We need a six-axis robot arm on its own pedestal, with a 3D sensor on the flange. The buyers are mid-sized plants that run the cells themselves and pay for their own repairs. They want to swap any motor without unbolting one link from the next, and change the encoder backup without losing position. Cables should last 20,000 hours. Plan on 1,500 arms a year. I'd like to build one for about 9,000 dollars, without controller and sensor.

It has to carry 6 kg, sensor included, with the load's centre up to 70 mm ahead of the flange and 100 mm off its axis. Reach is 1,422 mm from the turning axis to the wrist centre, and repeatability is ±0.1 mm. The three big axes should do at least 180°/s and the wrist 360°/s. It must turn 150° each way and tip the sensor 90° up or down. If the controller loses a big axis, none of its main links may break. Supply is 200 V and 1,500 W, in shops from 0 to 45 °C with dust and oil mist. Everything together stays under 210 kg, on at most 420 by 420 mm of floor, with the arm's foot at least 450 mm up. Some customers have their own stands, so the foot takes four M16 bolts on a 260 mm square. The tool flange is ISO 9409-1-40-4-M6. The sensor weighs 1.3 kg and has four M5 threads on 100 by 50 mm.

We're a machine-building shop. Our hardening oven takes small parts only, and tooling has to pay for itself within two years at this volume.

---

## What the load asks of each axis

The worst static case is the arm stretched level with 6 kg at its limit. I estimate the lower arm at 18 kg, the elbow with its drives at 18, the forearm at 8.5 and the wrist at 2.5. About the shoulder that gives 18 × 0.30 + 18 × 0.69 + 8.5 × 1.07 + 2.5 × 1.30 + 6 × 1.47 = 39.0 kg m, or 382 N m. On the wrist, the load's centre can lie √(165² + 100²) = 193 mm from the wrist centre.

| Axis | Holding torque, N m | Rated / peak, N m | Top speed |
|---|---|---|---|
| Turn | inertia only | 412 / 1,029 | 220°/s |
| Shoulder | 382 | 412 / 1,029 | 200°/s |
| Elbow | 118 | 167 / 412 | 220°/s |
| Roll, bend | 12 | 17 / 43 | 410°/s |
| Twist | 5.9 | 7 / 23 | 610°/s |

The shoulder has only 8% in hand, so mass beyond it is the thing to save.

## Lengths and layout

The shoulder sits 150 mm ahead of the turning axis. The lower arm is 614 long, the elbow offset 155 and the forearm 640. Stretched, that is 150 + 614 + √(155² + 640²) = 1,422 mm.

| Choice | Taken | Weighed | Why it loses |
|---|---|---|---|
| Main reducers | cycloidal, 121:1 | planetary with 3′ of play | 3′ at 1,422 mm is 1.2 mm |
| Lower arm | one limb on the right | fork | the shoulder motor reaches 212 mm to the left, so a second limb would make the arm over 400 wide |
| Bend and twist motors | inside the forearm, with belts | motor on the bend axis | a 90 mm motor on the cheek reaches 140 mm from the middle; the belt covers reach 72 |
| Moving links | aluminium | iron | the elbow casing alone, about 7 kg in aluminium, would gain over 10 kg at 0.69 m and pass the rated shoulder torque |
| Cables at the turn | rolling loop round the drive | through a hollow reducer | the motor would move off the axis and need another gear stage |

The last choice saves money but works the cables harder, and their life is still an open miss.

## Three large drives

Turn and shoulder use the same type of motor, reducer and input gear. The motor gives 1,300 W at 2,000 rpm, or 6.2 N m. Times 121 that is 750 N m, so the reducer's 412 N m is the limit. Top speed takes 220 × 121 / 6 = 4,440 rpm of the motor's 5,000. Rated torque holds up to about 100°/s, and faster moves have to be short. The brake holds 9.8 × 121 = 1,190 N m. The elbow has the same layout one size down.

The reducers' own bearings carry the joints. Six M14 screws of grade 12.9 hold each large carrier. At about 90 kN each, a head would press on bare aluminium with some 570 MPa, so on the lower arm they bear on a 5 mm steel ring. The elbow's M10 screws have one too.

Between its windows the lower arm is a box of about 92 by 85 mm with walls of 10 to 11 mm. There 1,029 N m bends it at about 13 MPa. Round the upper cable window the outer wall thickens inward, to lead torsion past the opening.

## A slim wrist

Roll, bend and twist use the same 100 W motor. Roll and bend have 80:1 strain wave gears. Twist has 50:1 behind the flange, reached through a mitre pair. The bend motor turns at 410 × 80 / 6 = 5,470 rpm of its 6,000. Bending the wrist also drags the twist gear round, which the controller has to correct.

Strain wave gears need true seats, so in each piece those on one axis run true within 0.025 mm, or 0.03 in the wrist's front. An Oldham hub in each takes up what is left.

## When an axis runs away

Rubber buffers meet 0.7°, 2° and 1° past the ranges of turn, shoulder and elbow. The turn's buffer sits on a replaceable steel T. Peak drive torque puts 1,029 / 0.16 = 6.4 kN on it, which stresses its 14 by 25 mm tongue to about 330 MPa, just under S355's yield. In a faster crash the tongue bends. The turret's skirt covers it, so the turret has to come off the base before a new one goes in.

## Pedestal

With the arm upright, peak shoulder torque also throws the links' inertia against the shoulder, with about 1,029 × 39 / 37 = 1,080 N at 960 mm height (39 kg m over an estimated 37 kg m²). Together that tips the floor plate with 1,029 + 1,080 × 0.96 = 2.1 kN m. The 120 × 6 mm square column sees at most about 30 MPa, when bent across its corners. The plate's weight-holding moment is only 186 × 9.81 × 0.185 = 340 N m, so four M20 anchors hold it down, with up to about 2.1 / 0.42 = 5 kN on one. The buyer's floor has to be checked for that pull.

## Pieces at 1,500 a year

Hollow links need sand cores, which high-pressure dies cannot hold. Gravity dies take them and have 3,000 sets in which to pay. Our oven cannot take castings, so the foundry delivers them hardened.

| Pieces | Material | Process and what it asks |
|---|---|---|
| Base, turn drive housing | cast iron | sand casting, machined |
| Turret | aluminium A356 | sand casting with four cores |
| Lower arm, elbow casing, forearm, wrist body | aluminium A356 | gravity die with sand core; 1.5° draft, 2 mm stock |
| Roll motor cover, side covers | aluminium A356 | gravity die, sealing faces milled |
| Input gears | 16MnCr5 | turned, hobbed, carburised, ground |
| Wrist shafts and spacers, bend, pinion and gear housings, roll shaft and drive plate, tool flange | steel C45 | turned; fast seal tracks hardened and ground |
| Twist housing, bearing covers and cap, roll motor plate, pulleys, adapter | aluminium 6061-T6 | turned, then drilled or milled |
| Sensor bracket, saddle packing | aluminium 6061-T6 | flat bar, milled or sawn, drilled |
| Pedestal | steel S235 | laser-cut plates, sawn tube, welded |
| Turn stop, clamp rings | steel S355 | laser-cut |
| Connector box and plate, battery plate, cable covers, saddles, link bracket, bearing retainer, pulley rims | steel DC01 | laser-cut; box, connector plate, saddles and bracket bent |
| Buffers | rubber NBR | compression moulded |
| Roll liner | acetal | sawn tube |
| Battery board | FR4 | etched, then fitted with its parts |

Motors, reducers, strain wave gears, bearings, belts, mitre gears, seals and sockets are bought.

## Cables and hoses

Two coded plugs at the base take power and encoder leads. The loom rolls in a ring inside the base, crosses the shoulder in a sleeve, runs inside the lower arm and loops to the elbow. The forearm has its own harness, coiled two turns round the roll shaft and unplugged at the elbow, so it can be changed without the main loom. Two air lines and 16 user wires reach the elbow. The sensor's cable runs outside.

## Assembly and service

The turn drive goes into the turret from below, then the base is bolted on and the unit stands on the pedestal. Shoulder drive, lower arm and elbow follow. The forearm is built with its wrist on the bench and pushed into the elbow.

The turn motor lifts out of its well and leaves to the rear. Shoulder and elbow motors are bare on the left. The roll motor is under the rear cover. Each forearm motor leaves through a window in the opposite cheek. The bend belt runs across the twist motor's window, so there both belts come off first.

Before the shoulder or elbow motor comes off, a hardened 10 mm pin goes through the zero holes of the two links, with the shoulder at 0° or the elbow at 60°. Twice the holding torque puts 764 / 0.137 = 5.6 kN on the shoulder's pin and 236 / 0.086 = 2.7 kN on the elbow's. Across gaps of 15 and 31 mm, either pin bends at about 430 MPa and presses on the aluminium with 100 MPa at most; hardened steel bears over 1,000 MPa, and the sand-cast turret yields at about 165. A 6 mm pin would do to find zero, but would see about 2,000 MPa here. Two pins, 95 mm long under the head, have to come with the arm; they aren't in the model yet.

## Check against the brief

- **Payload:** not shown yet; tightest at the shoulder, 382 of 412 N m on estimated masses. The links have to be weighed, and lightened if they and the load pass 412 / 9.81 = 42 kg m. The sensor on its bracket sits about 146 mm ahead of the flange, but at 2.6 kg it asks only 6.2 N m of the wrist.
- **Reach:** met, 1,422 mm.
- **Repeatability:** to be tested.
- **Speeds:** met, 200°/s or more and 410°/s or more, for short moves.
- **Travel:** met, 170° each way; ±100° on the bend with the sensor, a soft limit that spares its cable.
- **Runaway axis:** not shown yet. At peak torque the turn stop has only 4% in hand (330 of 345 MPa), by an estimate without the notch at its root. What a full-speed crash puts on the castings, at their lugs and the lower arm's windows, has to be worked out; full-speed crashes and the other buffers to be tested. The wrist has software limits only.
- **Cable life:** not met on these figures, still to be tested, and the weakest point. I estimate the turn loop flexes locally on a 12 to 23 mm radius, where 31 is usual, and the sensor's cable on 32 mm, where 38 is usual. Before release, both must be led anew to keep to the usual radii. For that, the room in the base's ring, the clamps' places and the free lengths have to be worked out over the axes' whole travel. The model still has both on these tight runs.
- **Motor swaps:** met once the two pins are added to hold the link, as the brake leaves with its motor. A falling link can crush the fitter, so the pins of shoulder and elbow hold twice the estimated 382 and 118 N m. Roll, bend and twist have no such pins, so the sensor or other load has to be propped or taken off the flange before one of their motors or belts comes off. If the motor is dead, the link has to hang from a hoist while its brake is opened and it is brought to its pin. If the brake stays shut, the pin can't go in, and the link has to hang there until the new motor is on.
- **Encoder backup:** met; a second pack plugs in before the first comes off.
- **Supply:** 200 V met. The motors' ratings add up to 3.35 kW, and lifting the stretched arm with shoulder and elbow at 180°/s takes (382 + 118) × 3.14 = 1,570 W before losses. So the controller has to cap what the axes draw together, and the 1,500 W has to be tested over real cycles.
- **0 to 45 °C, dust and oil:** lip seals, O-rings and gasketed side covers; to be tested. The joints of the connector box, cable cover and roll motor cover still need seals, as do the box's open corners and the cable cover's 0.2 mm seam, and the heat of the enclosed wrist motors has to be worked out.
- **Mass:** met by estimate, 186 kg; to be weighed.
- **Floor plate and height:** met, 370 mm square and 510 mm.
- **Foot, flange and sensor patterns:** met; four M16 on 260 mm square, ISO 9409-1-40-4-M6, and four M5 on 100 by 50 mm.
- **Cost:** not costed, nor is it shown that the tooling pays within two years; both sums are due before release. One type of drive for turn and shoulder, three equal wrist motors, gravity dies and the plain turn loop serve it.

design.py (build123d, millimetres) builds the pieces and their assembly, and ends with product, the parts list, where each made piece names the folder of its shop programs. Its other words: bodies: what moves as one, the first standing still; joins: how the copies of a body hold; joints: a tree, each at 0 in the pose drawn; couples: gears, screws, belts and cables; order: each copy with the way it comes from, and how far; show: about six seconds of the product at work; stands: false if it is held, hung or bolted down; mounted: what a wall, door or bench holds; planet: wheels on a carrier; yearly: how many are made in a year; spec: the ratings, loads, sizes and flows of such a product; turn: leaves its place by turning; drives: what moves each axis; tools: tool points with their payload; unit: two parts of one bought reducer or screw; harnesses: wires and cables with their ends, holds and runs, cut to length; tolerances: datums, sizes and fits that matter, by piece. Part 1 of 5:

FILE: design.py
"""Six-axis industrial arm, 6 kg payload and 1,422 mm reach, on a pedestal, with a 3D sensor on its flange.

Each link has a frame of its own: x forward, y to the robot's left, z up, when the lower arm is upright and the forearm level.
"""

from functools import cache
from math import acos, cos, degrees, pi, radians, sin, sqrt, tan
from typing import NamedTuple

from build123d import *


# ---------------------------------------------------------------- kinds of feature and of bought unit

PITCH = {3: 0.5, 4: 0.7, 5: 0.8, 6: 1.0, 8: 1.25, 10: 1.5, 12: 1.75, 14: 2.0, 16: 2.0}  # ISO coarse threads
CLEAR = {3: 3.4, 4: 4.5, 5: 5.5, 6: 6.6, 8: 9, 10: 11, 14: 15.5, 16: 18}  # clearance holes
CAP_HEAD = {3: (5.5, 2.5), 4: (7, 3), 5: (8.5, 4), 6: (10, 5), 8: (13, 6), 10: (16, 8), 14: (21, 12), 16: (24, 14)}  # ISO 4762: head, key
ON_BASE = (Align.CENTER, Align.CENTER, Align.MIN)


class Holes(NamedTuple):
    """Like holes on a face whose z looks out of the metal. A counterbore (diameter, height) stands on that face."""

    face: Plane
    points: list
    d: float
    depth: float
    kind: str = "through"  # or "drilled", "tapped", "tapped through", "reamed", "reamed through"
    counterbore: tuple = ()

    def places(self, lift=0):
        return [self.face.location * Pos(x, y, lift) for x, y in self.points]

    def from_behind(self):
        return self._replace(face=Plane(self.face.location * Pos(0, 0, -self.depth) * Rot(180, 0, 0)), points=[(x, -y) for x, y in self.points])

    @property
    def drill_d(self):
        return round(self.d - PITCH[self.d], 2) if "tapped" in self.kind else self.d

    @property
    def drill_depth(self):
        return self.depth + 3 * PITCH[self.d] if self.kind == "tapped" else self.depth


class Seat(NamedTuple):
    """A round machined seat: its floor, its diameter, the height of the cut, the opening that is there before, and the height of its chamfered mouth."""

    floor: Plane
    d: float
    height: float
    open_d: float = 0
    mouth: float = 0


class Pad(NamedTuple):
    """A flat machined face: its plane, its length and width, and the height of the cut."""

    floor: Plane
    length: float
    width: float
    height: float
    radius: float = 0


class Turned(NamedTuple):
    """A turned piece along z: where it starts, and its outer and inner steps as (diameter, where the step ends)."""

    start: float
    outside: list
    inside: list = ()
    edge: float = 0.5

    @property
    def end(self):
        return self.outside[-1][1]

    def line(self, side):
        """The outer (1) or inner (-1) line as (radius, z), with a lead-in on every corner that stands out."""
        steps, points, z0 = self.outside if side > 0 else self.inside, [], self.start
        for k, (d, z1) in enumerate(steps):
            before = side * (d - steps[k - 1][0]) / 2 if k else d
            after = side * (d - steps[k + 1][0]) / 2 if k + 1 < len(steps) else d
            a, b = (min(self.edge, rise / 2, (z1 - z0) / 3) if rise > 0 and d else 0 for rise in (before, after))
            points += [(d / 2 - side * a, z0), (d / 2, z0 + a)] if a else [(d / 2, z0)]
            points += [(d / 2, z1 - b), (d / 2 - side * b, z1)] if b else [(d / 2, z1)]
            z0 = z1
        return points or [(0, self.start), (0, self.end)]


class Cycloid(NamedTuple):
    """A two-stage cycloidal reducer. z runs from the carrier's face toward the motor."""

    flange_d: float
    pilot_d: float
    carrier_d: float
    flange_z: float
    seat_z: float
    length: float
    case_circle: float
    case_screw: int
    carrier_circle: float
    carrier_screw: int
    module: float
    pinion_teeth: int

    @property
    def crank_x(self):
        return self.module * self.pinion_teeth * (1 + SPUR_RATIO) / 2

    @property
    def waist_d(self):
        return 2.5 * self.crank_x + 4

    @property
    def case_points(self):
        return ring(self.case_circle, 16, 11.25)

    @property
    def carrier_points(self):
        return [polar(self.carrier_circle / 2, side + a) for side in (90, 270) for a in (-32, 0, 32)]


class StrainWave(NamedTuple):
    """A strain wave component set. z runs from the circular spline's input face toward the output."""

    d: float
    width: float
    circle: float
    screws: int
    cup_d: float
    length: float
    boss_circle: float
    boss_bore: float
    cam_z: float
    ratio: int

    @property
    def spline_points(self):
        return ring(self.circle, self.screws, 180 / self.screws)

    @property
    def boss_points(self):
        return ring(self.boss_circle, 6)


class Motor(NamedTuple):
    """An AC servo motor with brake and encoder. z runs from the flange's face to the rear."""

    square: float
    corner_d: float
    flange: float
    circle: float
    screw: int
    pilot_d: float
    pilot_h: float
    shaft_d: float
    shaft_l: float
    body_d: float
    rotor_d: float
    stator_z: float
    brake_z: float
    encoder_d: float
    length: float

    @property
    def points(self):
        return ring(self.circle, 4, 45)


class Buffer(NamedTuple):
    """A rubber buffer astride a lug, with a leg on each struck side. z counts from the lug's tip; lean is the lug's draft."""

    span: float
    width: float
    depth: float
    leg: float
    lean: float
    points: list


class Saddle(NamedTuple):
    """A steel strap over a bundle that lies along y, with a screw in each foot."""

    bore: float
    width: float
    pitch: float
    length: float

    @property
    def points(self):
        return [(-self.pitch / 2, 0), (self.pitch / 2, 0)]


def polar(r, angle):
    return r * cos(radians(angle)), r * sin(radians(angle))


def ring(d, count, first=0):
    return [polar(d / 2, first + 360 * k / count) for k in range(count)]


def corners(a, b):
    return [(i * a / 2, j * b / 2) for i in (-1, 1) for j in (-1, 1)]


def face(way, x=0, y=0, z=0):
    """The plane through a point that looks along +x, -y and so on. Its own x is y on the x faces, and x on the others."""
    normal = [(1 if way[0] == "+" else -1) * (way[1] == a) for a in "xyz"]
    return Plane((x, y, z), (0, 1, 0) if way[1] == "x" else (1, 0, 0), normal)


MIDDLE = [(0, 0)]
PASSAGE, PLUG_SUNK = 3.5, 1  # of the wrist gears' grease ports
ZERO_PIN, ZERO_DOT = 6, 2  # a pin through two holes finds the zero of a main axis, two dots in line that of a wrist axis
LOCK_PIN = 10  # the zero pin of shoulder and elbow, which also holds the link while its motor is off


def port(plane, d, wall, spot=()):
    """A grease port: the thread of its plug, and the passage on through the wall."""
    return Holes(plane, MIDDLE, d, d + 3, "tapped", spot), Holes(plane, MIDDLE, PASSAGE, wall)


def zero_hole(plane, depth, kind="reamed through", d=ZERO_PIN):
    return Holes(plane, MIDDLE, d, depth, kind)


def zero_dot(plane):
    return Holes(plane, MIDDLE, ZERO_DOT, 0.5, "drilled")


# ---------------------------------------------------------------- axes

SHOULDER_X, SHOULDER_Z = 150, 450
ARM_LENGTH = 614
ELBOW_OFFSET = 155
FOREARM_LENGTH = 640
FLANGE_X = 95

POSE = {"turn": 82, "shoulder": -12, "elbow": 52, "roll": 28, "bend": -45, "twist": -21}
RANGE = {"turn": (-170, 170), "shoulder": (-90, 155), "elbow": (-160, 80), "roll": (-180, 180), "bend": (-135, 135), "twist": (-360, 360)}
SENSOR_LIMITS = {"bend": (-100, 100), "twist": (-180, 180)}  # the controller's soft limits while the sensor is fitted, for its cable's life
OVERRUN = {"turn": 0.7, "shoulder": 2, "elbow": 1}  # degrees from each end of the range to its buffer
ELBOW_HOME = 60  # the elbow's zero pin goes in at this angle; the other axes' marks meet at 0

DRAFT = 1.5
STOCK = 2  # on machined faces of the die castings
SAND_STOCK = 3
LEAD_IN = 0.5
EDGE_BREAK = 0.3  # of the cut edges that a hand meets
FIT = 0.03  # a spigot's clearance in its seat
CLOSE_FIT = 0.01  # the same, where it centres a part of a strain wave gear or lets a bearing ring slide
RUN_OUT = 0.025  # of the seats that share a strain wave gear's axis
PRESS = 0.01  # a bearing ring's interference; each such ring also has a shoulder
NIP = 0.2  # a crossed roller bearing stands out of its seat, so that the cover clamps it

# ---------------------------------------------------------------- bought drives

PINS, SPUR_RATIO, SHIFT, BACKLASH = 40, 3, 0.3, 0.08
LARGE = Cycloid(flange_d=190, pilot_d=160, carrier_d=135, flange_z=30, seat_z=54, length=76, case_circle=175, case_screw=8, carrier_circle=100, carrier_screw=14, module=1.5, pinion_teeth=12)
SMALL = Cycloid(flange_d=145, pilot_d=124, carrier_d=105, flange_z=24, seat_z=44, length=65, case_circle=135, case_screw=6, carrier_circle=78, carrier_screw=10, module=1, pinion_teeth=14)
CARRIER_PILOT, CASE_PILOT = 8, 14
GEAR_Z0, GEAR_Z1 = 7, 19
CHAMBER_Z, SEAL_Z, MOTOR_Z = 99, 102, 117
INPUT_SEAL, ROLL_SEAL = (30, 45, 7), (35, 45, 7)
BEND_INPUT_SEAL, BEND_SEAL, PINION_SEAL, TWIST_SEAL = (20, 28, 4), (50, 58, 4), (10, 14, 3), (38, 50, 5)
CORD = 2  # of the O-rings

WAVE_17 = StrainWave(d=60, width=6.5, circle=54, screws=8, cup_d=44, length=24.5, boss_circle=27, boss_bore=19, cam_z=1.5, ratio=80)
WAVE_14 = StrainWave(d=50, width=6, circle=44, screws=6, cup_d=36, length=23, boss_circle=17, boss_bore=7, cam_z=0.5, ratio=50)
CUP_BOSS, HUB_LENGTH = 3, 10
OLDHAM_DISC = 19, 2  # between the hub and the cam of each wave generator; it lets the cam centre itself

MAIN_MOTOR = Motor(square=130, corner_d=165, flange=12, circle=145, screw=8, pilot_d=110, pilot_h=6, shaft_d=19, shaft_l=40, body_d=120, rotor_d=62, stator_z=115, brake_z=152, encoder_d=72, length=195)
ELBOW_MOTOR = Motor(square=112, corner_d=148, flange=12, circle=130, screw=8, pilot_d=95, pilot_h=6, shaft_d=19, shaft_l=40, body_d=110, rotor_d=54, stator_z=82, brake_z=114, encoder_d=66, length=148)
WRIST_MOTOR = Motor(square=60, corner_d=80, flange=8, circle=70, screw=4, pilot_d=50, pilot_h=3, shaft_d=8, shaft_l=26, body_d=60, rotor_d=28, stator_z=44, brake_z=70, encoder_d=58, length=90)
KEY, KEY_LENGTH, KEY_DEPTH, KEYWAY = 2, 6, 1.2, 5  # DIN 6885 on a shaft of 8
MAIN_KEY, MAIN_KEYWAY, MAIN_KEYWAY_Z, INPUT_GEAR_END = 6, 12.3, 81, 110  # DIN 6885 on a shaft of 19
RELIEF_D, RELIEF_Z, RELIEF_CORNER = 25.5, 82, 0.5  # a groove at the foot of the input gear's bore, in which the keyway and the ground fit run out

# Bearings as bore, outside, width
ROLL_BEARING, FLANGE_BEARING = (80, 120, 16), (30, 55, 10)
LEFT_BEARING, RIGHT_BEARING = (60, 78, 10), (55, 72, 9)
SHAFT_BEARING, INPUT_BEARING, SMALL_BEARING, PILOT_BEARING = (35, 47, 7), (15, 28, 7), (8, 16, 5), (8, 16, 4)
# Each mitre shaft is located by the pressed bearing behind its gear; the other one slides, and a wave spring of 22 N takes the play out of both
SMALL_SEAT, SLIDING_SEAT = SMALL_BEARING[1] - PRESS, SMALL_BEARING[1] + CLOSE_FIT
WAVE_SPRING, SPRING_FREE, SPRING_ROOM = (13.5, 15.8, 0.2), 1.5, 1

BUFFER_BRIDGE, BUFFER_FLOOR, BUFFER_WASHER = 7, 3, (5.3, 10, 1)  # the screws sit in the bridge, where nothing strikes them
BUFFER_DRAFT = 3  # of a buffer's open sides, where the halves of its mould shut on each other
SADDLE_SHEET, SADDLE_CROWN = 1.5, 2
TRUNK_SADDLE, SENSOR_SADDLE, CONDUIT_SADDLE = Saddle(20, 16, 34.5, 42), Saddle(22.5, 24, 37, 46), Saddle(30.5, 30, 46, 56)
MOUNT_HEIGHT, MOUNT_FLOOR, MOUNT_SLOT = 7, 2, (7, 4)  # cable tie mounts
LEAD_D, LEAD_HOLE, WRIST_LEAD_D, WRIST_LEAD_HOLE, LEAD_WALL = 7.5, 25, 9, 16, 7  # split grommets, in holes that pass the plugs
# A conduit or sensor saddle holds the sleeve's end under one half, and squeezes the wires in a split bush under the other; the cover's grommet does both as well
LOOM_D, SENSOR_CABLE_D, GROMMET_NECK = 17, 5, (-13, -3)

# ---------------------------------------------------------------- pedestal

PEDESTAL_HEIGHT, PEDESTAL_PLATE = 510, 20
FLOOR_PLATE, TOP_PLATE = 370, 320  # the top plate stays as welded, and has to be flat within 0.5
COLUMN, COLUMN_WALL, COLUMN_CORNER = 120, 6, 12
COLUMN_LENGTH = PEDESTAL_HEIGHT - 2 * PEDESTAL_PLATE
GUSSET_HEIGHT, GUSSET_FOOT, GUSSET_LAND, GUSSET_THICK = 250, 105, 12, 10
ANCHOR_SQUARE, ANCHOR_HOLE, VENT_HOLE = 300, 22, 30
PEDESTAL_CLAMP_HOLES = Holes(face("+z", z=PEDESTAL_PLATE), ring(110, 2, 45), CLEAR[6], PEDESTAL_PLATE)  # hold each plate on the mill; they lie inside the column

# ---------------------------------------------------------------- base

FOOT, FOOT_THICK, FOOT_CORNER, FOOT_SQUARE = 300, 20, 20, 260
DRUM_R, DRUM_BORE_R, DRUM_TOP, BASE_FLOOR = 147, 136, 191, 12
TURN_Z = 88  # the carrier's face on the base's column
CARRIER_WEB = 22
NECK_X, NECK_ROOT, NECK_WIDTH, NECK_TOP = -178, -85, 204, 165
# The turn stop is a steel T in a pocket of the neck. At full speed its tongue bends, at about 15 kN, before a casting cracks; it is then changed
STOP_X, STOP_FLOOR, STOP_TOP, STOP_BED = -160, 112, 183, 26
STOP_PLATE, STOP_FOOT, STOP_TONGUE, STOP_ROOT, STOP_POINTS = 25, (84, 16), 14, 6, [(-30, 0), (30, 0)]
TURN_BUFFER = Buffer(STOP_TONGUE, STOP_PLATE, 24, 8, 0, MIDDLE)

BASE_SOLE = Pad(face("-z"), 2 - 2 * NECK_X, FOOT + 2, SAND_STOCK)
BASE_NECK_FACE = Pad(face("-x", NECK_X, 0, 95), NECK_WIDTH + 10, 200, 12)
BASE_PILOT = Seat(face("+z", z=TURN_Z), LARGE.carrier_d, CARRIER_PILOT + 1, mouth=CARRIER_PILOT)
BASE_BOLT_SEAT = Seat(face("-z", z=TURN_Z - CARRIER_WEB), 124, SAND_STOCK + 6)
FOOT_HOLES = Holes(face("+z", z=FOOT_THICK - 2), corners(FOOT_SQUARE, FOOT_SQUARE), CLEAR[16], FOOT_THICK - 2, counterbore=(32, 3))
BASE_CARRIER_HOLES = Holes(BASE_BOLT_SEAT.floor, LARGE.carrier_points, CLEAR[14], CARRIER_WEB)
BASE_GREASE = Holes(BASE_BOLT_SEAT.floor, MIDDLE, 10, CARRIER_WEB, "tapped through")
GREASE_ELBOW_DROP, GREASE_ELBOW_REACH = 20, 18
BASE_HOSE_HOLE = Holes(face("-x", -79, 0, TURN_Z - CARRIER_WEB - GREASE_ELBOW_DROP), MIDDLE, 12, 15)
BASE_CLAMP_HOLES = Holes(face("-z"), ring(214, 4), 9, BASE_FLOOR)  # hold it on the mill
BASE_STOP_POCKET = Pad(Plane((STOP_X, 0, STOP_FLOOR), (0, 1, 0), (0, 0, 1)), STOP_FOOT[0] + 18, STOP_PLATE + 2, NECK_TOP - STOP_FLOOR + 1, 10.5)
BASE_STOP_HOLES = Holes(BASE_STOP_POCKET.floor, STOP_POINTS, 10, STOP_BED, "tapped through")
DRAIN_D, DRAIN_FALL = 6, 8  # with the wall's draft, the drill starts within 10 degrees of square
BASE_DRAINS = [  # of the harness's ring and of the stop's pocket; each runs out as a gutter in the floor that it drains
    Holes(Plane(face("-y", x, y, z).location * Rot(DRAIN_FALL, 0, 0)), MIDDLE, DRAIN_D, length)
    for x, y, z, length in ((0, -FOOT / 2 - 1, BASE_FLOOR - 1, 30), (STOP_X, -NECK_WIDTH / 2 - 1, STOP_FLOOR - 5.5, 62))]
TURN_ZERO_Z = 176
BASE_ZERO = zero_hole(face("+x", DRUM_R - 4, 0, TURN_ZERO_Z), 8)
BASE_SADDLE_ANGLE = 152
BASE_SADDLE = Holes(Plane((*polar(107, BASE_SADDLE_ANGLE), BASE_FLOOR), (*polar(1, BASE_SADDLE_ANGLE), 0), (0, 0, 1)), TRUNK_SADDLE.points, 4, BASE_FLOOR, "tapped through")

SHEET, SHEET_BEND = 2, 2
CLINCH = {3: (4.2, 6.3, 1.5), 4: (5.4, 7.9, 2)}  # self-clinching nuts: shank, body, height
BOX_DEPTH, BOX_WIDTH, BOX_HEIGHT, BOX_Z = 80, 200, 156, 86
BOX_WINDOW, BOX_TAB, BOX_GAP, BOX_RELIEF = (156, 124), 18, 0.3, 1
BOX_FACE = face("-x", NECK_X, 0, BOX_Z)  # the box's own x is the base's y, and its y points down
BOX_HOLES = Holes(BOX_FACE, corners(176, 110), 5, 10, "tapped")
EARTH_HOLE, EARTH_LUG = Holes(BOX_FACE, [(-88, 0)], 5, 10, "tapped"), 0.8  # the paint is masked round it
PLATE_SCREW_X, PLATE_SCREW_Z = (-80, 80), BOX_DEPTH - 10
HATCH, HATCH_OPENING, HATCH_SCREWS, HATCH_Z = (144, 58), (116, 46), (130, 40), 35
HATCH_FACE = BOX_FACE.location * face("-y", 0, -BOX_HEIGHT / 2, HATCH_Z).location
SOCKET_POINTS, SOCKET_CUTOUT, SOCKET_SCREWS = [(-58, 0), (8, 0)], (36, 66), (32, 83)  # size 10B bulkhead housings
BASE_USER_POINT, BASE_AIR_POINTS = (68, -20), [(56, 28), (80, 28)]
GREASE_POINT = (-25, 60)  # the turn reducer is greased from here
USER_HOLE, USER_SCREWS = 20, (22, 22)
UNION_D, UNION_HOLE, UNION_FLATS, UNION_REACH = 14, 14.5, 17, 14  # bulkhead unions M14 x 1
BOARD, BOARD_THICK, BOARD_SCREWS, BOARD_X, STANDOFF, STANDOFF_D = (54, 38), 1.6, (45, 29), 26, 8, 4.2
BATTERY, BATTERY_X = (50, 30, 15), -29.5

# ---------------------------------------------------------------- turret

SKIRT_R, SKIRT_Z, SKIRT_TOP, DECK_Z, DECK_FLOOR, DECK_TOP = 160, 193, 216, 215, 227, 256
DECK_R, DECK_RIGHT, DECK_WALL = 236, -172, 10
RING_R, RING_RIGHT = 120, -78
SHOULDER_Y = -100  # the carrier's face
RING_LEFT = SHOULDER_Y + MOTOR_Z
LEG_WALL = 12
LEG_ROWS = [(214, 20, 148, -84, 84, 45), (270, 20, 182, -79, 72, 34), (322, 20, 220, -77, 52, 22), (374, 20, 240, -76, 31, 14), (426, 20, 246, -75, 25, 12)]  # z, x, x, y, y, corner
LEG_BACK = 72
WEB, WEB_Y = [(-140, 200), (-125, 268), (-32, 364), (-30, 396), (110, 396), (110, 200)], (-83, -67)
SIDE_WALL, SIDE_WALL_Y = [(-150, 200), (-148, 262), (-34, 323), (4, 323), (34, 290), (37, 200)], (-171, -158)
WALL_DRAFT, WALL_FOOT = 1.2, DECK_FLOOR - 5
KERB, KERB_TOP = 7, DECK_FLOOR + 6  # kerbs keep the deck's water from the motor's well and the harness's slot
MOTOR_WAY = MAIN_MOTOR.body_d + 4  # cleared in the ring, so that the turn motor lifts by 140 and comes out to the rear
DOG_X, DOG_Z = (147, 182), NECK_TOP + 3
CROWN_Y, CROWN_Z = -48, SHOULDER_Z + RING_R + 28  # the lug on top of the ring
SHOULDER_ZERO = -12, 136  # x and z from the shoulder's axis
CABLE_SLOT, CABLE_SLOT_ANGLE = (104, 38, 16), -125
CABLE_SLOT_FACE = Plane((*polar(120, CABLE_SLOT_ANGLE), DECK_Z), (*polar(1, CABLE_SLOT_ANGLE + 90), 0), (0, 0, 1))

HOUSING_SEAT_Z, HOUSING_SPIGOT, SPIGOT_DEPTH = 200, 170, 12
WELL_D, WELL_Z, WELL_FILLET = HOUSING_SPIGOT + 2, HOUSING_SEAT_Z + SPIGOT_DEPTH - SAND_STOCK, 3  # the turn motor's well, left as cast above the spigot's seat
DRIVE_HOUSING = Turned(
    LARGE.seat_z,
    [(198, 97), (236, HOUSING_SEAT_Z - TURN_Z), (HOUSING_SPIGOT - FIT, MOTOR_Z)],
    [(LARGE.pilot_d, 92), (130, CHAMBER_Z), (36, SEAL_Z), (INPUT_SEAL[1], MOTOR_Z - 6.5), (MAIN_MOTOR.pilot_d, MOTOR_Z)], 1)
HOUSING_FLAT = Pad(Plane((*polar(100, CABLE_SLOT_ANGLE), 103), (0, 0, 1), (*polar(1, CABLE_SLOT_ANGLE), 0)), 20, 130, 19)
HOUSING_SADDLE_FLAT = Pad(Plane((-98.4, 0, 75.5), (0, 0, 1), (-1, 0, 0)), TRUNK_SADDLE.length + 1, 24, 1)
HOUSING_POINTS = [polar(108.5, CABLE_SLOT_ANGLE + 45 + 30 * k) for k in range(10)]
HOUSING_HOLES = Holes(face("-z", z=102.5), [(x, -y) for x, y in HOUSING_POINTS], CLEAR[8], 9.5, counterbore=(14, 5.5))
HOUSING_CASE_HOLES = Holes(face("-z", z=LARGE.seat_z), LARGE.case_points, 8, 18, "tapped")
HOUSING_MOTOR_HOLES = Holes(face("+z", z=MOTOR_Z), MAIN_MOTOR.points, 8, 15, "tapped")
HOUSING_GREASE = Holes(face("+z", 0, 73, MOTOR_Z), MIDDLE, 10, 25, "tapped through")
HOUSING_SADDLE = Holes(HOUSING_SADDLE_FLAT.floor, TRUNK_SADDLE.points, 4, 10, "tapped")
PACKING = 10  # under this saddle, so that the harness leaves it in the middle of its ring
PACKING_HOLES = Holes(face("+z", z=PACKING), TRUNK_SADDLE.points, CLEAR[4], PACKING)


def on_shoulder(way, y):
    return face(way, SHOULDER_X, y, SHOULDER_Z)


TURRET_UNDER_SEATS = [Seat(face("-z", z=HOUSING_SEAT_Z), 240, 8, 160), Seat(face("-z", z=HOUSING_SEAT_Z + SPIGOT_DEPTH), HOUSING_SPIGOT, SPIGOT_DEPTH, 130, SPIGOT_DEPTH)]
TURRET_RIGHT_SEATS = [
    Seat(on_shoulder("-y", RING_RIGHT), 2 * RING_R + 2, 5, 180),
    Seat(on_shoulder("-y", SHOULDER_Y + LARGE.seat_z), LARGE.flange_d + 3, 32, 150),
    Seat(on_shoulder("-y", SHOULDER_Y + LARGE.seat_z + 16), LARGE.pilot_d, 16, 150, 16)]
TURRET_LEFT_SEATS = [
    Seat(on_shoulder("+y", RING_LEFT), 172, 4, 96),
    Seat(on_shoulder("+y", RING_LEFT - 6.5), MAIN_MOTOR.pilot_d, 10, mouth=6.5),
    Seat(on_shoulder("+y", SHOULDER_Y + SEAL_Z), INPUT_SEAL[1], 8.5, mouth=8.5),
    Seat(on_shoulder("+y", SHOULDER_Y + CHAMBER_Z - 1), 36, 4)]
TURRET_HOUSING_HOLES = Holes(TURRET_UNDER_SEATS[0].floor, HOUSING_HOLES.points, 8, 17.5, "tapped")
TURRET_CASE_HOLES = Holes(TURRET_RIGHT_SEATS[1].floor, LARGE.case_points, 8, 18, "tapped")
TURRET_DOG_HOLES = Holes(TURRET_RIGHT_SEATS[0].floor, [polar(109, a) for a in range(-90, 60, 30)], 8, 14, "tapped")  # for limit dogs, an option that is not fitted
TURRET_MOTOR_HOLES = Holes(TURRET_LEFT_SEATS[0].floor, MAIN_MOTOR.points, 8, 15, "tapped")
TURRET_GREASE = Holes(TURRET_LEFT_SEATS[0].floor, [(0, -70.5)], 10, 28, "tapped through")
SIDE_WALL_SPOT_Y, SIDE_WALL_SLOPE = SIDE_WALL_Y[0] + 2.5, Vector(SIDE_WALL[2]) - Vector(SIDE_WALL[1])
TURRET_SADDLE = Holes(Plane(face("-y", 0, SIDE_WALL_SPOT_Y, 285).location * Rot(0, 0, -35)), CONDUIT_SADDLE.points, CLEAR[4], SIDE_WALL_Y[1] - SIDE_WALL_SPOT_Y, counterbore=(9, 3))
TURRET_WALL_HOLE = Holes(face("-y", -68, SIDE_WALL_SPOT_Y, 265), MIDDLE, 5, 10.5, "tapped through", (11, 3))
TURRET_SLOPE_HOLES = Holes(
    Plane((SIDE_WALL[1][0], sum(SIDE_WALL_Y) / 2, SIDE_WALL[1][1]), (SIDE_WALL_SLOPE.X, 0, SIDE_WALL_SLOPE.Y), (-SIDE_WALL_SLOPE.Y, 0, SIDE_WALL_SLOPE.X)), [(11, 0), (56, 0)], 5, 11, "tapped")
TURRET_WEB_HOLES = Holes(face("-y", y=WEB_Y[0]), [(-22, 364), (-62, 320)], 5, WEB_Y[1] - WEB_Y[0], "tapped through")
TURRET_LEDGE_HOLES = Holes(face("+z", z=SKIRT_TOP), [polar(SKIRT_R - 4.5, a) for a in (-62, -54, -46, 46)], 4, 8, "tapped")  # for limit dogs of the turn
TURRET_EYES = [Holes(plane, MIDDLE, 12, 22, "tapped") for plane in (face("+z", SHOULDER_X + 8, CROWN_Y, CROWN_Z), face("+z", -205, 72, DECK_TOP + 1))]  # eye bolts lift the folded arm here
TURRET_DRAIN = Holes(Plane((*polar(SKIRT_R, 54), TURN_Z + MOTOR_Z + 2), z_dir=(*polar(1, 54), 0)), MIDDLE, 8, SKIRT_R - HOUSING_SPIGOT / 2 + 1)  # of the motor's well
TURRET_ZEROS = [
    zero_hole(face("+x", DOG_X[1], 0, TURN_ZERO_Z), DOG_X[1] - DOG_X[0]),
    zero_hole(face("+y", SHOULDER_X + SHOULDER_ZERO[0], CROWN_Y + 26, SHOULDER_Z + SHOULDER_ZERO[1]), 52, d=LOCK_PIN)]
TURRET_OUTER_MOUNT = Holes(face("+z", *polar(219, 104), DECK_TOP + 1), MIDDLE, 4, 8, "tapped")
TURRET_MOUNTS = Holes(face("+z", z=DECK_FLOOR), [(-175, 0), (-95, 165)], 4, DECK_FLOOR - DECK_Z, "tapped through")

# ---------------------------------------------------------------- lower arm

ARM_INNER, ARM_PARTING, ARM_WALL = -110, -118, 10
ELBOW_Y, ELBOW_WEB = -112, 16  # the carrier's face and the web behind it
ARM_ROWS = [  # z, back, front, outer face
    (-10, -70, 70, -137), (60, -68, 55, -160), (130, -66, 34, -187), (200, -67, 25, -195), (270, -68, 22, -195),
    (340, -69, 20, -195), (410, -69, 19, -195), (480, -66, 24, -191), (550, -59, 44, -166), (620, -57, 57, -143)]
LOWER_HUB = [(0, -70), (98.6, -70), (100, -122.2), (74, -140), (0, -140)]  # radius, y
UPPER_HUB = [(0, -87), (77.1, -87), (78, -120.5), (61, -146), (0, -146)]
HUB_RIMS = -80, -97
ARM_WINDOWS = [(-17, 88, 58, 100), (-23, 470, 58, 96)]  # x, z, width, length
ARM_OUTER_WALLS = [ARM_WALL] * 5 + [16, 25, 20]  # at the cored rows: it thickens inward to a rim that leads the arm's torsion round the upper window
LOWER_LUG, UPPER_LUG = (-24, 20, 124, 164), (-29, 5, 500, 526)  # x, x, z, z
LUG_ROOT, LUG_Y, STOP_Y = ARM_INNER - 2, -88, -106
SHOULDER_BUFFER, ELBOW_BUFFER = (
    Buffer(x1 - x0, z1 - z0, LUG_Y - STOP_Y, leg, DRAFT, points) for (x0, x1, z0, z1), leg, points in ((LOWER_LUG, 16, [(-12, -8), (12, -8)]), (UPPER_LUG, 14, [(-8, 0), (8, 0)])))
CLAMP_RING = 5  # steel rings spread the carrier screws' load over the aluminium

ARM_INNER_SEATS = [
    Seat(face("+y", y=SHOULDER_Y + CARRIER_PILOT), LARGE.pilot_d + 4, 12, 125),
    Seat(face("+y", y=SHOULDER_Y), LARGE.carrier_d, CARRIER_PILOT, mouth=CARRIER_PILOT),
    Seat(face("+y", 0, ELBOW_Y + CARRIER_PILOT, ARM_LENGTH), SMALL.pilot_d + 4, 7, 98),
    Seat(face("+y", 0, ELBOW_Y, ARM_LENGTH), SMALL.carrier_d, CARRIER_PILOT, mouth=CARRIER_PILOT)]
ARM_OUTER_SEATS = [Seat(face("-y", y=SHOULDER_Y - CARRIER_WEB), 128, 5), Seat(face("-y", 0, ELBOW_Y - ELBOW_WEB, ARM_LENGTH), 100, 5)]
ARM_LOWER_HOLES = Holes(ARM_OUTER_SEATS[0].floor, LARGE.carrier_points, CLEAR[14], CARRIER_WEB)
ARM_UPPER_HOLES = Holes(ARM_OUTER_SEATS[1].floor, SMALL.carrier_points, CLEAR[10], ELBOW_WEB)
ARM_GREASE = [Holes(seat.floor, MIDDLE, 10, web, "tapped through") for seat, web in zip(ARM_OUTER_SEATS, (CARRIER_WEB, ELBOW_WEB))]
ARM_SADDLES = [Holes(face("-y", window[0], -190, z), CONDUIT_SADDLE.points, CLEAR[4], 13, counterbore=(9, 6)) for window, z in zip(ARM_WINDOWS, (170, 402))]
ARM_MOUNT_SEAT = Seat(face("-y", -22, -194, 235), 24, 3)
ARM_OUTER_MOUNT = Holes(ARM_MOUNT_SEAT.floor, MIDDLE, 4, 9, "tapped through")
ARM_BUFFER_HOLES = [Holes(face("+y", (x0 + x1) / 2, LUG_Y, (z0 + z1) / 2), buffer.points, 5, 10, "tapped") for (x0, x1, z0, z1), buffer in ((LOWER_LUG, SHOULDER_BUFFER), (UPPER_LUG, ELBOW_BUFFER))]
ELBOW_ZERO_R = 86
ARM_ZEROS = [
    zero_hole(face("+y", SHOULDER_ZERO[0], LUG_Y, SHOULDER_ZERO[1]), LUG_Y - ARM_INNER + ARM_WALL, d=LOCK_PIN),
    zero_hole(face("-y", 0, ARM_PARTING - 22, ARM_LENGTH + ELBOW_ZERO_R), 31, d=LOCK_PIN)]

# ---------------------------------------------------------------- elbow casing

CASING_RING_R, CASING_RIGHT, CASING_WALL = 84, -80, 8
CASING_LEFT = ELBOW_Y + MOTOR_Z
NOSE_D, NOSE_X = 146, 212
BARREL_ROWS = [(-STOCK - 2, 92, 235, 67, 36), (42, 87, 237, 70, 37), (88, 84, 234, 72, 46), (134, 82, 230, 73, 60), (180, 85, 225, 70, 68)]  # x, bottom, top, half width, corner
SIDE_BOX_ROWS = [(-35, 12, 150, 92, 218, 36), (-69, 20, 141, 93, 211, 33), (-103, 29, 136, 94, 205, 31), (-137, 38, 132, 95, 199, 30)]  # y, x, x, z, z, corner
SIDE_Y, SIDE_X, SIDE_Z, SIDE_BOX_WALL = -134, 85, 147, 12
CABLE_COVER, CABLE_COVER_THICK = (94, 104, 30), 4
CABLE_COVER_SEAM = 0.2  # the cover parts through the conduit's hole, and closes round the laid loom
CONDUIT_D, CONDUIT_HOLE, CONDUIT_POINT = 31, 35, (-9, -15)
ELBOW_USER_POINT, ELBOW_AIR_POINTS = (-12, 24), [(17, 27), (24, 6)]
CASING_NECK = [(0, 0), (70, -42), (88, -4), (168, 100), (4, 110)]
TOP_PAD_X, TOP_PAD_Z = (58, 130), 240
ROLL_MOTOR_X, ROLL_SPLINE_X, SHAFT_BEARING_X, ROLL_SEAL_X, ROLL_BOSS_X, ROLL_CORE_D = -9, 6, 40, 48, 72, 41
ROLL_SEAT_X, ROLL_CUP_X = ROLL_SPLINE_X + WAVE_17.width, ROLL_SPLINE_X + WAVE_17.length
ROLL_BEARING_X = NOSE_X - ROLL_BEARING[2]


def on_roll(way, x):
    return face(way, x, 0, ELBOW_OFFSET)


CASING_RIGHT_SEATS = [Seat(face("-y", y=ELBOW_Y + SMALL.seat_z), SMALL.flange_d + 3, 13, 114), Seat(face("-y", y=ELBOW_Y + SMALL.seat_z + 16), SMALL.pilot_d, 16, 104, 16)]
CASING_LEFT_SEATS = [
    Seat(face("+y", y=CASING_LEFT), 152, 4, 84),
    Seat(face("+y", y=CASING_LEFT - 6.5), ELBOW_MOTOR.pilot_d, 10, mouth=6.5),
    Seat(face("+y", y=ELBOW_Y + SEAL_Z), INPUT_SEAL[1], 8.5, mouth=8.5),
    Seat(face("+y", y=ELBOW_Y + CHAMBER_Z - 1), 36, 4)]
CASING_FRONT_SEATS = [Seat(on_roll("+x", NOSE_X - NIP), NOSE_D + 4, 5, 100), Seat(on_roll("+x", ROLL_BEARING_X), ROLL_BEARING[1], ROLL_BEARING[2], 100, ROLL_BEARING[2] - NIP)]
CASING_REAR_FACE = Pad(face("-x", 0, 0, 163), 140, 150, 5, 30)
CASING_REAR_SEATS = [
    Seat(on_roll("-x", floor), d, floor - mouth, ROLL_CORE_D - 2, floor - mouth)
    for d, mouth, floor in ((WAVE_17.d, 0, ROLL_SEAT_X), (SHAFT_BEARING[1] - PRESS, ROLL_SEAT_X, SHAFT_BEARING_X), (ROLL_SEAL[1], SHAFT_BEARING_X, ROLL_SEAL_X))]
CASING_PICK_UP = Seat(on_roll("+x", SHAFT_BEARING_X), ROLL_CORE_D + 2, ROLL_BOSS_X - SHAFT_BEARING_X, ROLL_CORE_D)  # bored with the front seat; the rear seats are centred on it
CASING_SIDE_FACE = Pad(face("-y", SIDE_X, SIDE_Y, SIDE_Z), 100, 110, STOCK + 2)
CASING_TOP_FACE = Pad(face("+z", sum(TOP_PAD_X) / 2, 0, TOP_PAD_Z), 100, 110, 5)
CASING_CASE_HOLES = Holes(CASING_RIGHT_SEATS[0].floor, SMALL.case_points, 6, 12, "tapped")
CASING_MOTOR_HOLES = Holes(CASING_LEFT_SEATS[0].floor, ELBOW_MOTOR.points, 8, 15, "tapped")
CASING_NOSE_HOLES = Holes(CASING_FRONT_SEATS[0].floor, ring(132, 8, 22.5), 5, 12, "tapped")
CASING_SPLINE_HOLES = Holes(CASING_REAR_SEATS[0].floor, WAVE_17.spline_points, 3, 7, "tapped")
CASING_PLATE_HOLES = Holes(on_roll("-x", 0), [polar(39, a) for a in (18, 162, 198, 342)], 4, 9, "tapped")
CASING_COVER_HOLES = Holes(on_roll("-x", 0), [(x, y) for x in (-59, 59) for y in (-32, 16)], 4, 12, "tapped through")
CASING_LEAD_HOLE = Holes(on_roll("-x", 0), [(0, -56)], 16, 12)
CASING_SIDE_HOLES = Holes(CASING_SIDE_FACE.floor, [(-41, -7), (41, -7), (8, 46), (-41, -23), (41, -23), (8, -46)], 4, 10, "tapped")
CASING_TOP_HOLES = Holes(CASING_TOP_FACE.floor, corners(TOP_PAD_X[1] - TOP_PAD_X[0], 80), 6, 10, "tapped")
CASING_GREASE = Holes(face("-z", 0, -32, -CASING_RING_R + 3), MIDDLE, 10, 28, "tapped through", (14, 3))
CASING_NIPPLE = Holes(face("+y", NOSE_X - 8, NOSE_D / 2 - 1, ELBOW_OFFSET), MIDDLE, 6, 12.5, "tapped through", (11, 2))
CASING_VENT = Holes(face("-y", NOSE_X - 8, 1 - NOSE_D / 2, ELBOW_OFFSET), MIDDLE, 5, 12.5, "tapped through", (11, 2))
CASING_GROMMET = Holes(face("+y", 52, 69, ELBOW_OFFSET), MIDDLE, LEAD_HOLE, LEAD_WALL, counterbore=(32, 4))
CASING_MOUNT = Holes(face("-y", 60, -40, ELBOW_OFFSET), MIDDLE, 4, 7.5, "tapped")
ROLL_INLET, ROLL_VENT = port(face("-y", ROLL_SPLINE_X, -66.5, ELBOW_OFFSET), 6, 37, (9, 4)), port(face("+y", 19, 67, ELBOW_OFFSET), 5, 44, (9, 4))  # before and behind the roll gear
CASING_BOSSES = Holes(face("-y", y=-68), [(76, 68), (100, 68)], 6, 9, "tapped")
# An angle behind the cable cover holds the two plug pairs at which the forearm's harness parts from the arm's
LINK_BRACKET, LINK_X, LINK_PLUG_Z = (21, 56, 19), 88, 11.5
SIDE_FLOOR = [Vector(LINK_X, y, z + SIDE_BOX_WALL) for y, _, _, z, _, _ in SIDE_BOX_ROWS[1:3]]
LINK_SEAT = Plane((SIDE_FLOOR[0] + SIDE_FLOOR[1]) / 2, (1, 0, 0), Vector(1, 0, 0).cross(SIDE_FLOOR[0] - SIDE_FLOOR[1]))
LINK_CUTOUTS, LINK_CUTOUT_HEIGHT = [(14, 19.9), (-13, 22.9)], 7.1  # y and length, for Micro-Fit panel housings of 12 and 14 poles
LINK_POINTS = [(-13, -20), (-13, -4)]
CASING_LINK_HOLES = Holes(LINK_SEAT, LINK_POINTS, CLEAR[4], SIDE_BOX_WALL).from_behind()
CASING_HOME = Rot(0, -ELBOW_HOME, 0)
CASING_ZERO = zero_hole(Plane(CASING_HOME * face("-y", 0, -78, ELBOW_ZERO_R).location), 24, "reamed", LOCK_PIN)

ROLL_PLATE = Turned(ROLL_MOTOR_X, [(88, 0), (WAVE_17.d - CLOSE_FIT, 2.5)], [(WRIST_MOTOR.pilot_d, 2.5)])
ROLL_PLATE_HOLES = Holes(face("-z", z=ROLL_MOTOR_X), CASING_PLATE_HOLES.points, CLEAR[4], -ROLL_MOTOR_X)
ROLL_PLATE_MOTOR_HOLES = Holes(face("+z", z=ROLL_MOTOR_X + 3.5), WRIST_MOTOR.points, CLEAR[4], 3.5, counterbore=(8, -ROLL_MOTOR_X - 3.5))
MOTOR_COVER_ROWS = [(0, 108, 130, 46), (108, 100, 116, 44)]  # height, width, depth, corner
MOTOR_COVER_WALL, MOTOR_COVER_FLANGE, MOTOR_COVER_RISE = 3.5, 5, 8
BEARING_COVER = Turned(NOSE_X, [(NOSE_D, NOSE_X + 12)], [(108, NOSE_X + 1), (91, NOSE_X + 12)], 1.5)
BEARING_COVER_HOLES = Holes(face("+z", z=NOSE_X + 6.5), CASING_NOSE_HOLES.points, CLEAR[5], 6.5, counterbore=(9.5, 5.5))
BEARING_COVER_ZERO = zero_dot(face("+z", 0, -50, BEARING_COVER.end))
ROLL_SHAFT = Turned(ROLL_CUP_X - CUP_BOSS, [(WAVE_17.boss_bore - CLOSE_FIT, ROLL_CUP_X), (SHAFT_BEARING[0] + PRESS, 54), (28 - CLOSE_FIT, 192)], edge=1)
ROLL_SHAFT_CIRCLE, ROLL_DOWEL = 19, (5, 16)  # four screws and two dowels carry the torque to the drive plate
ROLL_SHAFT_REAR_HOLES = Holes(face("-z", z=ROLL_CUP_X), WAVE_17.boss_points, 4, 8.5, "tapped")
ROLL_SHAFT_FRONT_HOLES = Holes(face("+z", z=ROLL_SHAFT.end), [polar(ROLL_SHAFT_CIRCLE / 2, a) for a in (30, 150, 210, 330)], 5, 12, "tapped")
ROLL_SHAFT_DOWELS = Holes(ROLL_SHAFT_FRONT_HOLES.face, ring(ROLL_SHAFT_CIRCLE, 2, 90), ROLL_DOWEL[0], ROLL_DOWEL[1] / 2 + 1, "reamed")
DRIVE_PLATE = Turned(186, [(89, ROLL_BEARING_X), (ROLL_BEARING[0], 201.8)], [(28, ROLL_SHAFT.end), (8, 201.8)])
LINER_D, LINER_WALL, LINER_X, LINER_LENGTH = 35, 3, 54.5, 131  # a loose tube on the roll shaft, on which the coil of the wrist harness glides
DRIVE_PLATE_HOLES = Holes(face("-z", z=191.5), ring(69, 8, 22.5), CLEAR[5], 10.3, counterbore=(9.5, 5.5))
DRIVE_PLATE_SHAFT_HOLES = Holes(face("+z", z=DRIVE_PLATE.end), ROLL_SHAFT_FRONT_HOLES.points, CLEAR[5], DRIVE_PLATE.end - ROLL_SHAFT.end)
DRIVE_PLATE_DOWELS = DRIVE_PLATE_SHAFT_HOLES._replace(points=ROLL_SHAFT_DOWELS.points, d=ROLL_DOWEL[0], kind="reamed through")
DRIVE_PLATE_LEAD_HOLE = Holes(face("+z", -23.5, 0, DRIVE_PLATE.start + LEAD_WALL), MIDDLE, WRIST_LEAD_HOLE, LEAD_WALL, counterbore=(20, 8.8))

# ---------------------------------------------------------------- forearm

NECK_D, NECK_BORE, NECK_START = 88, 58, 202
FOREARM_REAR, FOREARM_TIP, FOREARM_HEIGHT, FOREARM_HALF = 312, 698, 100, 50
FORK_X, FORK_HALF, FOREARM_WALL, ROOM_HALF = 542, 38, 6, 35
BELT_PITCH, BELT_WIDTH, BELT_BACK, PULLEY_TEETH, PULLEY_D = 4.5, 6, 1.1, 20, 27.9  # S4.5M
BEND_BELT, TWIST_BELT = 558, 387
BEND_SPAN, TWIST_SPAN = ((belt - PULLEY_TEETH * BELT_PITCH) / 2 for belt in (BEND_BELT, TWIST_BELT))
MOTOR_Y, PULLEY_Y, BELT_Y, BELT_TAKE_UP = 38, 54.5, 58, 3
BEND_MOTOR_FACE = Plane((FOREARM_LENGTH - BEND_SPAN, MOTOR_Y, 0), (0, 0, 1), (0, -1, 0))
TWIST_MOTOR_FACE = Plane((FOREARM_LENGTH - TWIST_SPAN, -MOTOR_Y, 0), (-1, 0, 0), (0, 1, 0))
FOREARM_WINDOWS = [(-1, 392, 106), (1, 490.5, 80)]  # side, x, length
COVER_HEIGHT, COVER_WALL, COVER_EDGE, COVER_SEAT = 22, 3, 11, 5
COVER_POINTS = [(319, 0), (691, 0), (449, -43), (449, 43), (561, -43), (561, 43)]
BEND_HOUSING_D = 68
WRIST_SHIM = 0.2  # picked on assembly, to take the play out of the wrist's two bearings
RIGHT_BEARING_Y = FOREARM_HALF - WRIST_SHIM - RIGHT_BEARING[2]

FOREARM_SIDES = [Pad(face(way, (FOREARM_REAR + FOREARM_TIP) / 2, y), 390, 104, STOCK + 2) for way, y in (("+y", FOREARM_HALF), ("-y", -FOREARM_HALF))]

FOREARM_MOTOR_PADS = [Pad(plane, 72, 68, MOTOR_Y - ROOM_HALF + 1, 10.5) for plane in (BEND_MOTOR_FACE, TWIST_MOTOR_FACE)]
FOREARM_OUTER_FACES = [face("+y", FOREARM_LENGTH - BEND_SPAN, FOREARM_HALF), face("-y", FOREARM_LENGTH - TWIST_SPAN, -FOREARM_HALF)]
FOREARM_PILOT_SLOTS = [Pad(plane.offset(-16), WRIST_MOTOR.pilot_d + 0.1 + BELT_TAKE_UP, WRIST_MOTOR.pilot_d + 0.1, 16, 25) for plane in FOREARM_OUTER_FACES]
FOREARM_SCREW_SLOTS = [[Pad(Plane(plane.location * Pos(x, y, -13)), CLEAR[4] + BELT_TAKE_UP, CLEAR[4], 13, 2.2) for x, y in WRIST_MOTOR.points] for plane in FOREARM_OUTER_FACES]
FOREARM_LEFT_SEAT = Seat(face("+y", FOREARM_LENGTH, FORK_HALF - 1), BEND_HOUSING_D, 13, mouth=13)
FOREARM_RIGHT_SEATS = [Seat(face("-y", FOREARM_LENGTH, 9.5 - FOREARM_HALF), RIGHT_BEARING[1], 9.5, mouth=9.5), Seat(face("-y", FOREARM_LENGTH, 1 - FORK_HALF), BEND_HOUSING_D, 4)]
FOREARM_COVER_HOLES = [Holes(face(way, y=y), COVER_POINTS, 5, 10, "tapped") for way, y in (("+y", FOREARM_HALF), ("-y", -FOREARM_HALF))]  # those in the fork are drilled through
FOREARM_HOUSING_HOLES = Holes(face("+y", FOREARM_LENGTH, FOREARM_HALF), ring(77, 4, 45), 4, 12, "tapped through")
FOREARM_RETAINER_HOLES = Holes(face("-y", FOREARM_LENGTH, -FOREARM_HALF), ring(82, 4, 45), 4, 12, "tapped through")
FOREARM_NECK_HOLES = Holes(face("-x", NECK_START), DRIVE_PLATE_HOLES.points, 5, 11, "tapped")
FOREARM_OUTER_MOUNT = Holes(face("+z", 508, -38.5, FOREARM_HEIGHT / 2), MIDDLE, 4, 7, "tapped")
FOREARM_MOUNT = Holes(face("-y", 356, ROOM_HALF, 12), MIDDLE, 4, FOREARM_HALF - ROOM_HALF, "tapped through")
FOREARM_ZEROS = [zero_dot(face("-z", BEARING_COVER.end + 4, 0, -NECK_D / 2)), zero_dot(face("-z", FOREARM_LENGTH, FORK_HALF + 5, -FOREARM_HEIGHT / 2))]

PULLEY = Turned(0, [(18, 1.5), (33, 3), (PULLEY_D, HUB_LENGTH)], [(8, HUB_LENGTH)], 0.3)
PULLEY_GROOVE, PULLEY_GROOVE_DEPTH, RIM_D, RIM_THICK = 3, 1.8, 33, 1.5
SHIM = 0.5

# ---------------------------------------------------------------- wrist; z of its turned pieces counts from the wrist centre

WRIST_HALF, WRIST_R, WRIST_RING_R, BARREL_D, WRIST_FRONT = 37, 38, 44, 73, 46
BEND_CUP_Y = 20
BEND_SPLINE_Y = BEND_CUP_Y + WAVE_17.length
TWIST_SPLINE_X = 43
MITRE_TEETH, MITRE_MODULE, MITRE_FACE, MITRE_TOE, MITRE_BACK = 22, 1, 4, 8.5, 19.5
SHAFT_D = SMALL_BEARING[0]
INNER_BEARING_Z = MITRE_BACK + SHIM
BEND_PLAY = 0.1  # the bend shaft's end play, set by picking its shim
BEND_BEARING_Y = BEND_CUP_Y - SHIM - BEND_PLAY - PILOT_BEARING[2]
INPUT_BEARING_Y = PULLEY_Y - INPUT_BEARING[2]
BEND_SEAL_Y = 26.5  # the seal's back
BEND_PILOT_Y, PILOT_EDGE = BEND_SEAL_Y - BEND_SEAL[2], 0.3

WRIST_LEFT_SEATS = [
    Seat(face("+y", y=WRIST_HALF), 2 * WRIST_RING_R + 12, 4, 20), Seat(face("+y", y=WRIST_HALF - LEFT_BEARING[2]), LEFT_BEARING[1] - PRESS, LEFT_BEARING[2], 40, LEFT_BEARING[2]),
    Seat(face("+y", y=BEND_SEAL_Y), 73, 0.5, 20), Seat(face("+y", y=BEND_PILOT_Y), BEND_SEAL[1], BEND_SEAL[2], mouth=BEND_SEAL[2]),
    Seat(face("+y", y=BEND_BEARING_Y), SMALL_SEAT, BEND_PILOT_Y - BEND_BEARING_Y, mouth=BEND_PILOT_Y - BEND_BEARING_Y)]
WRIST_CUP_SEAT, WRIST_CUP_PILOT = Seat(face("+y", y=BEND_CUP_Y), 54, BEND_PILOT_Y - BEND_CUP_Y), WAVE_17.boss_bore - CLOSE_FIT  # a ring round the flexspline's pilot
WRIST_RIGHT_SEATS = [Seat(face("-y", y=-WRIST_HALF), 2 * WRIST_R + 4, 4, 20), Seat(face("-y", y=13), 32, 50, mouth=50)]
WRIST_PICK_UP = Seat(face("-y", y=BEND_SEAL_Y), 13.5, 14, 11)  # bored with the left seats; the right seat is centred on it
WRIST_FRONT_SEATS = [Seat(face("+x", WRIST_FRONT), BARREL_D + 4, 4), Seat(face("+x", 38), WAVE_14.d, 8, mouth=8), Seat(face("+x", 5), 25, 33, mouth=33)]
WRIST_CUP_HOLES = Holes(face("+y", y=BEND_CUP_Y), WAVE_17.boss_points, 4, 7, "tapped through")
WRIST_PINION_HOLES = Holes(WRIST_RIGHT_SEATS[0].floor, ring(42, 4, 45), 4, 8.5, "tapped")
WRIST_SPLINE_HOLES = Holes(WRIST_FRONT_SEATS[1].floor, WAVE_14.spline_points, 3, 6, "tapped")
WRIST_FRONT_HOLES = Holes(WRIST_FRONT_SEATS[0].floor, ring(63, 4, 45), 4, 8.5, "tapped")
# The bend gear's grease passes its teeth, its cup and the open pilot bearing, and leaves by the mitre gears' vent
BEND_INLET = Holes(face("-x", -WRIST_R + 0.5, BEND_CUP_Y - 1), MIDDLE, 6, 9, "tapped", (10, 7))  # it breaks into the ring round the cup
MITRE_INLET, MITRE_VENT = port(face("-x", -WRIST_R, -10), 6, 22.5), port(face("-z", 0, 4, -WRIST_R), 5, 22.5)
WRIST_ZERO = zero_dot(face("-z", 0, WRIST_HALF - 4, -WRIST_RING_R))

LEFT_BEARING_Y = WRIST_HALF - LEFT_BEARING[2]
BEND_HOUSING = Turned(  # it slides into the left bearing's standing ring, which the wrist shim holds against its shoulder; the turning ring is the pressed one
    BEND_PILOT_Y - 0.5, [(BEND_SEAL[0], LEFT_BEARING_Y), (LEFT_BEARING[0] - CLOSE_FIT, WRIST_HALF), (64.5, 38), (BEND_HOUSING_D - CLOSE_FIT, FOREARM_HALF), (85, 53)],
    [(47, BEND_SPLINE_Y - WAVE_17.width), (WAVE_17.d, 53)])
BEND_HOUSING_HOLES = Holes(face("+z", z=BEND_HOUSING.end), FOREARM_HOUSING_HOLES.points, CLEAR[4], 3)
BEND_HOUSING_SPLINE_HOLES = Holes(face("-z", z=LEFT_BEARING_Y), WAVE_17.spline_points, 3, 11, "tapped through")
BEND_CAP = Turned(
    INPUT_BEARING_Y - BEND_INPUT_SEAL[2], [(34, BEND_SPLINE_Y), (WAVE_17.d - CLOSE_FIT, 48.5), (36, PULLEY_Y + 1)], [(INPUT_BEARING[1] - PRESS, PULLEY_Y), (24.5, PULLEY_Y + 1)], 0.3)
BEND_CAP_HOLES = Holes(face("+z", z=48.5), WAVE_17.spline_points, CLEAR[3], 4)
SHAFT_END = PULLEY_Y + HUB_LENGTH - 0.5
BEND_SHAFT = Turned(
    BEND_BEARING_Y + BEND_PLAY,
    [(SHAFT_D, BEND_SPLINE_Y - WAVE_17.cam_z), (BEND_INPUT_SEAL[0], INPUT_BEARING_Y - 0.9), (18, INPUT_BEARING_Y), (INPUT_BEARING[0], PULLEY_Y - 0.3), (SHAFT_D, SHAFT_END)], edge=0.3)
PINION_SHAFT = Turned(7, [(10.5, MITRE_TOE), (SHAFT_D, SHAFT_END)], edge=0.3)
TWIST_SHAFT = Turned(7, [(10.5, MITRE_TOE), (SHAFT_D, 53)], edge=0.3)
PULLEY_KEY = PULLEY_Y + HUB_LENGTH / 2
BEND_KEYS, PINION_KEYS, TWIST_KEYS = (37.5, PULLEY_KEY), (14.5, PULLEY_KEY), (14.5, 48.5)
SPACER_Z, PINION_END = INNER_BEARING_Z + SMALL_BEARING[2], PULLEY_Y - SHIM
SHORT_SPAN, LONG_SPAN = (end - SMALL_BEARING[2] - SPACER_Z for end in (TWIST_SPLINE_X, PINION_END))
SHORT_SPACER = Turned(0, [(10.5, SHORT_SPAN)], [(SHAFT_D + 0.1, SHORT_SPAN)], 0.1)
LONG_SPACER = Turned(0, [(PINION_SEAL[0], LONG_SPAN)], [(SHAFT_D + FIT, LONG_SPAN)], 0.2)  # the pinion's seal runs on it
PINION_SEAL_Z = SPACER_Z + PINION_SEAL[2] + 0.5
PINION_HOUSING = Turned(
    INNER_BEARING_Z, [(32 - CLOSE_FIT, WRIST_HALF), (59.5, RIGHT_BEARING_Y), (RIGHT_BEARING[0] + PRESS, 51), (26, PINION_END)],
    [(SMALL_SEAT, SPACER_Z), (PINION_SEAL[1], PINION_SEAL_Z), (12, SPACER_Z + LONG_SPAN - SPRING_ROOM), (SLIDING_SEAT, PINION_END)], 0.3)
PINION_HOUSING_HOLES = Holes(face("+z", z=46.5), WRIST_PINION_HOLES.points, CLEAR[4], 9.5, counterbore=(8, 4.5))
GEAR_HOUSING = Turned(  # steel, so that the locating bearing stays tight when warm
    INNER_BEARING_Z, [(25 - CLOSE_FIT, 38), (WAVE_14.d - 0.4, TWIST_SPLINE_X)], [(SMALL_SEAT, SPACER_Z), (13.5, SPACER_Z + SHORT_SPAN - SPRING_ROOM), (SLIDING_SEAT, TWIST_SPLINE_X)], 0.3)
GEAR_HOUSING_HOLES = Holes(face("+z", z=TWIST_SPLINE_X), WAVE_14.spline_points, CLEAR[3], 5)
FLANGE_BEARING_X = 72
FRONT_COVER_X = FLANGE_BEARING_X + FLANGE_BEARING[2]
TWIST_HOUSING = Turned(WRIST_FRONT, [(BARREL_D, FRONT_COVER_X - NIP)], [(WAVE_14.d, FLANGE_BEARING_X), (FLANGE_BEARING[1], FRONT_COVER_X - NIP)])
TWIST_HOUSING_HOLES = Holes(face("+z", z=TWIST_HOUSING.end), WRIST_FRONT_HOLES.points, CLEAR[4], 36)
TWIST_INLET, TWIST_VENT = (
    Holes(plane, MIDDLE, d, (BARREL_D - WAVE_14.d) / 2, "tapped through") for plane, d in ((face("+x", BARREL_D / 2, 0, 55), 6), (face("-y", 0, -BARREL_D / 2, 63), 5)))
FRONT_COVER = Turned(FRONT_COVER_X, [(BARREL_D, 88)], [(50.6, 88)])
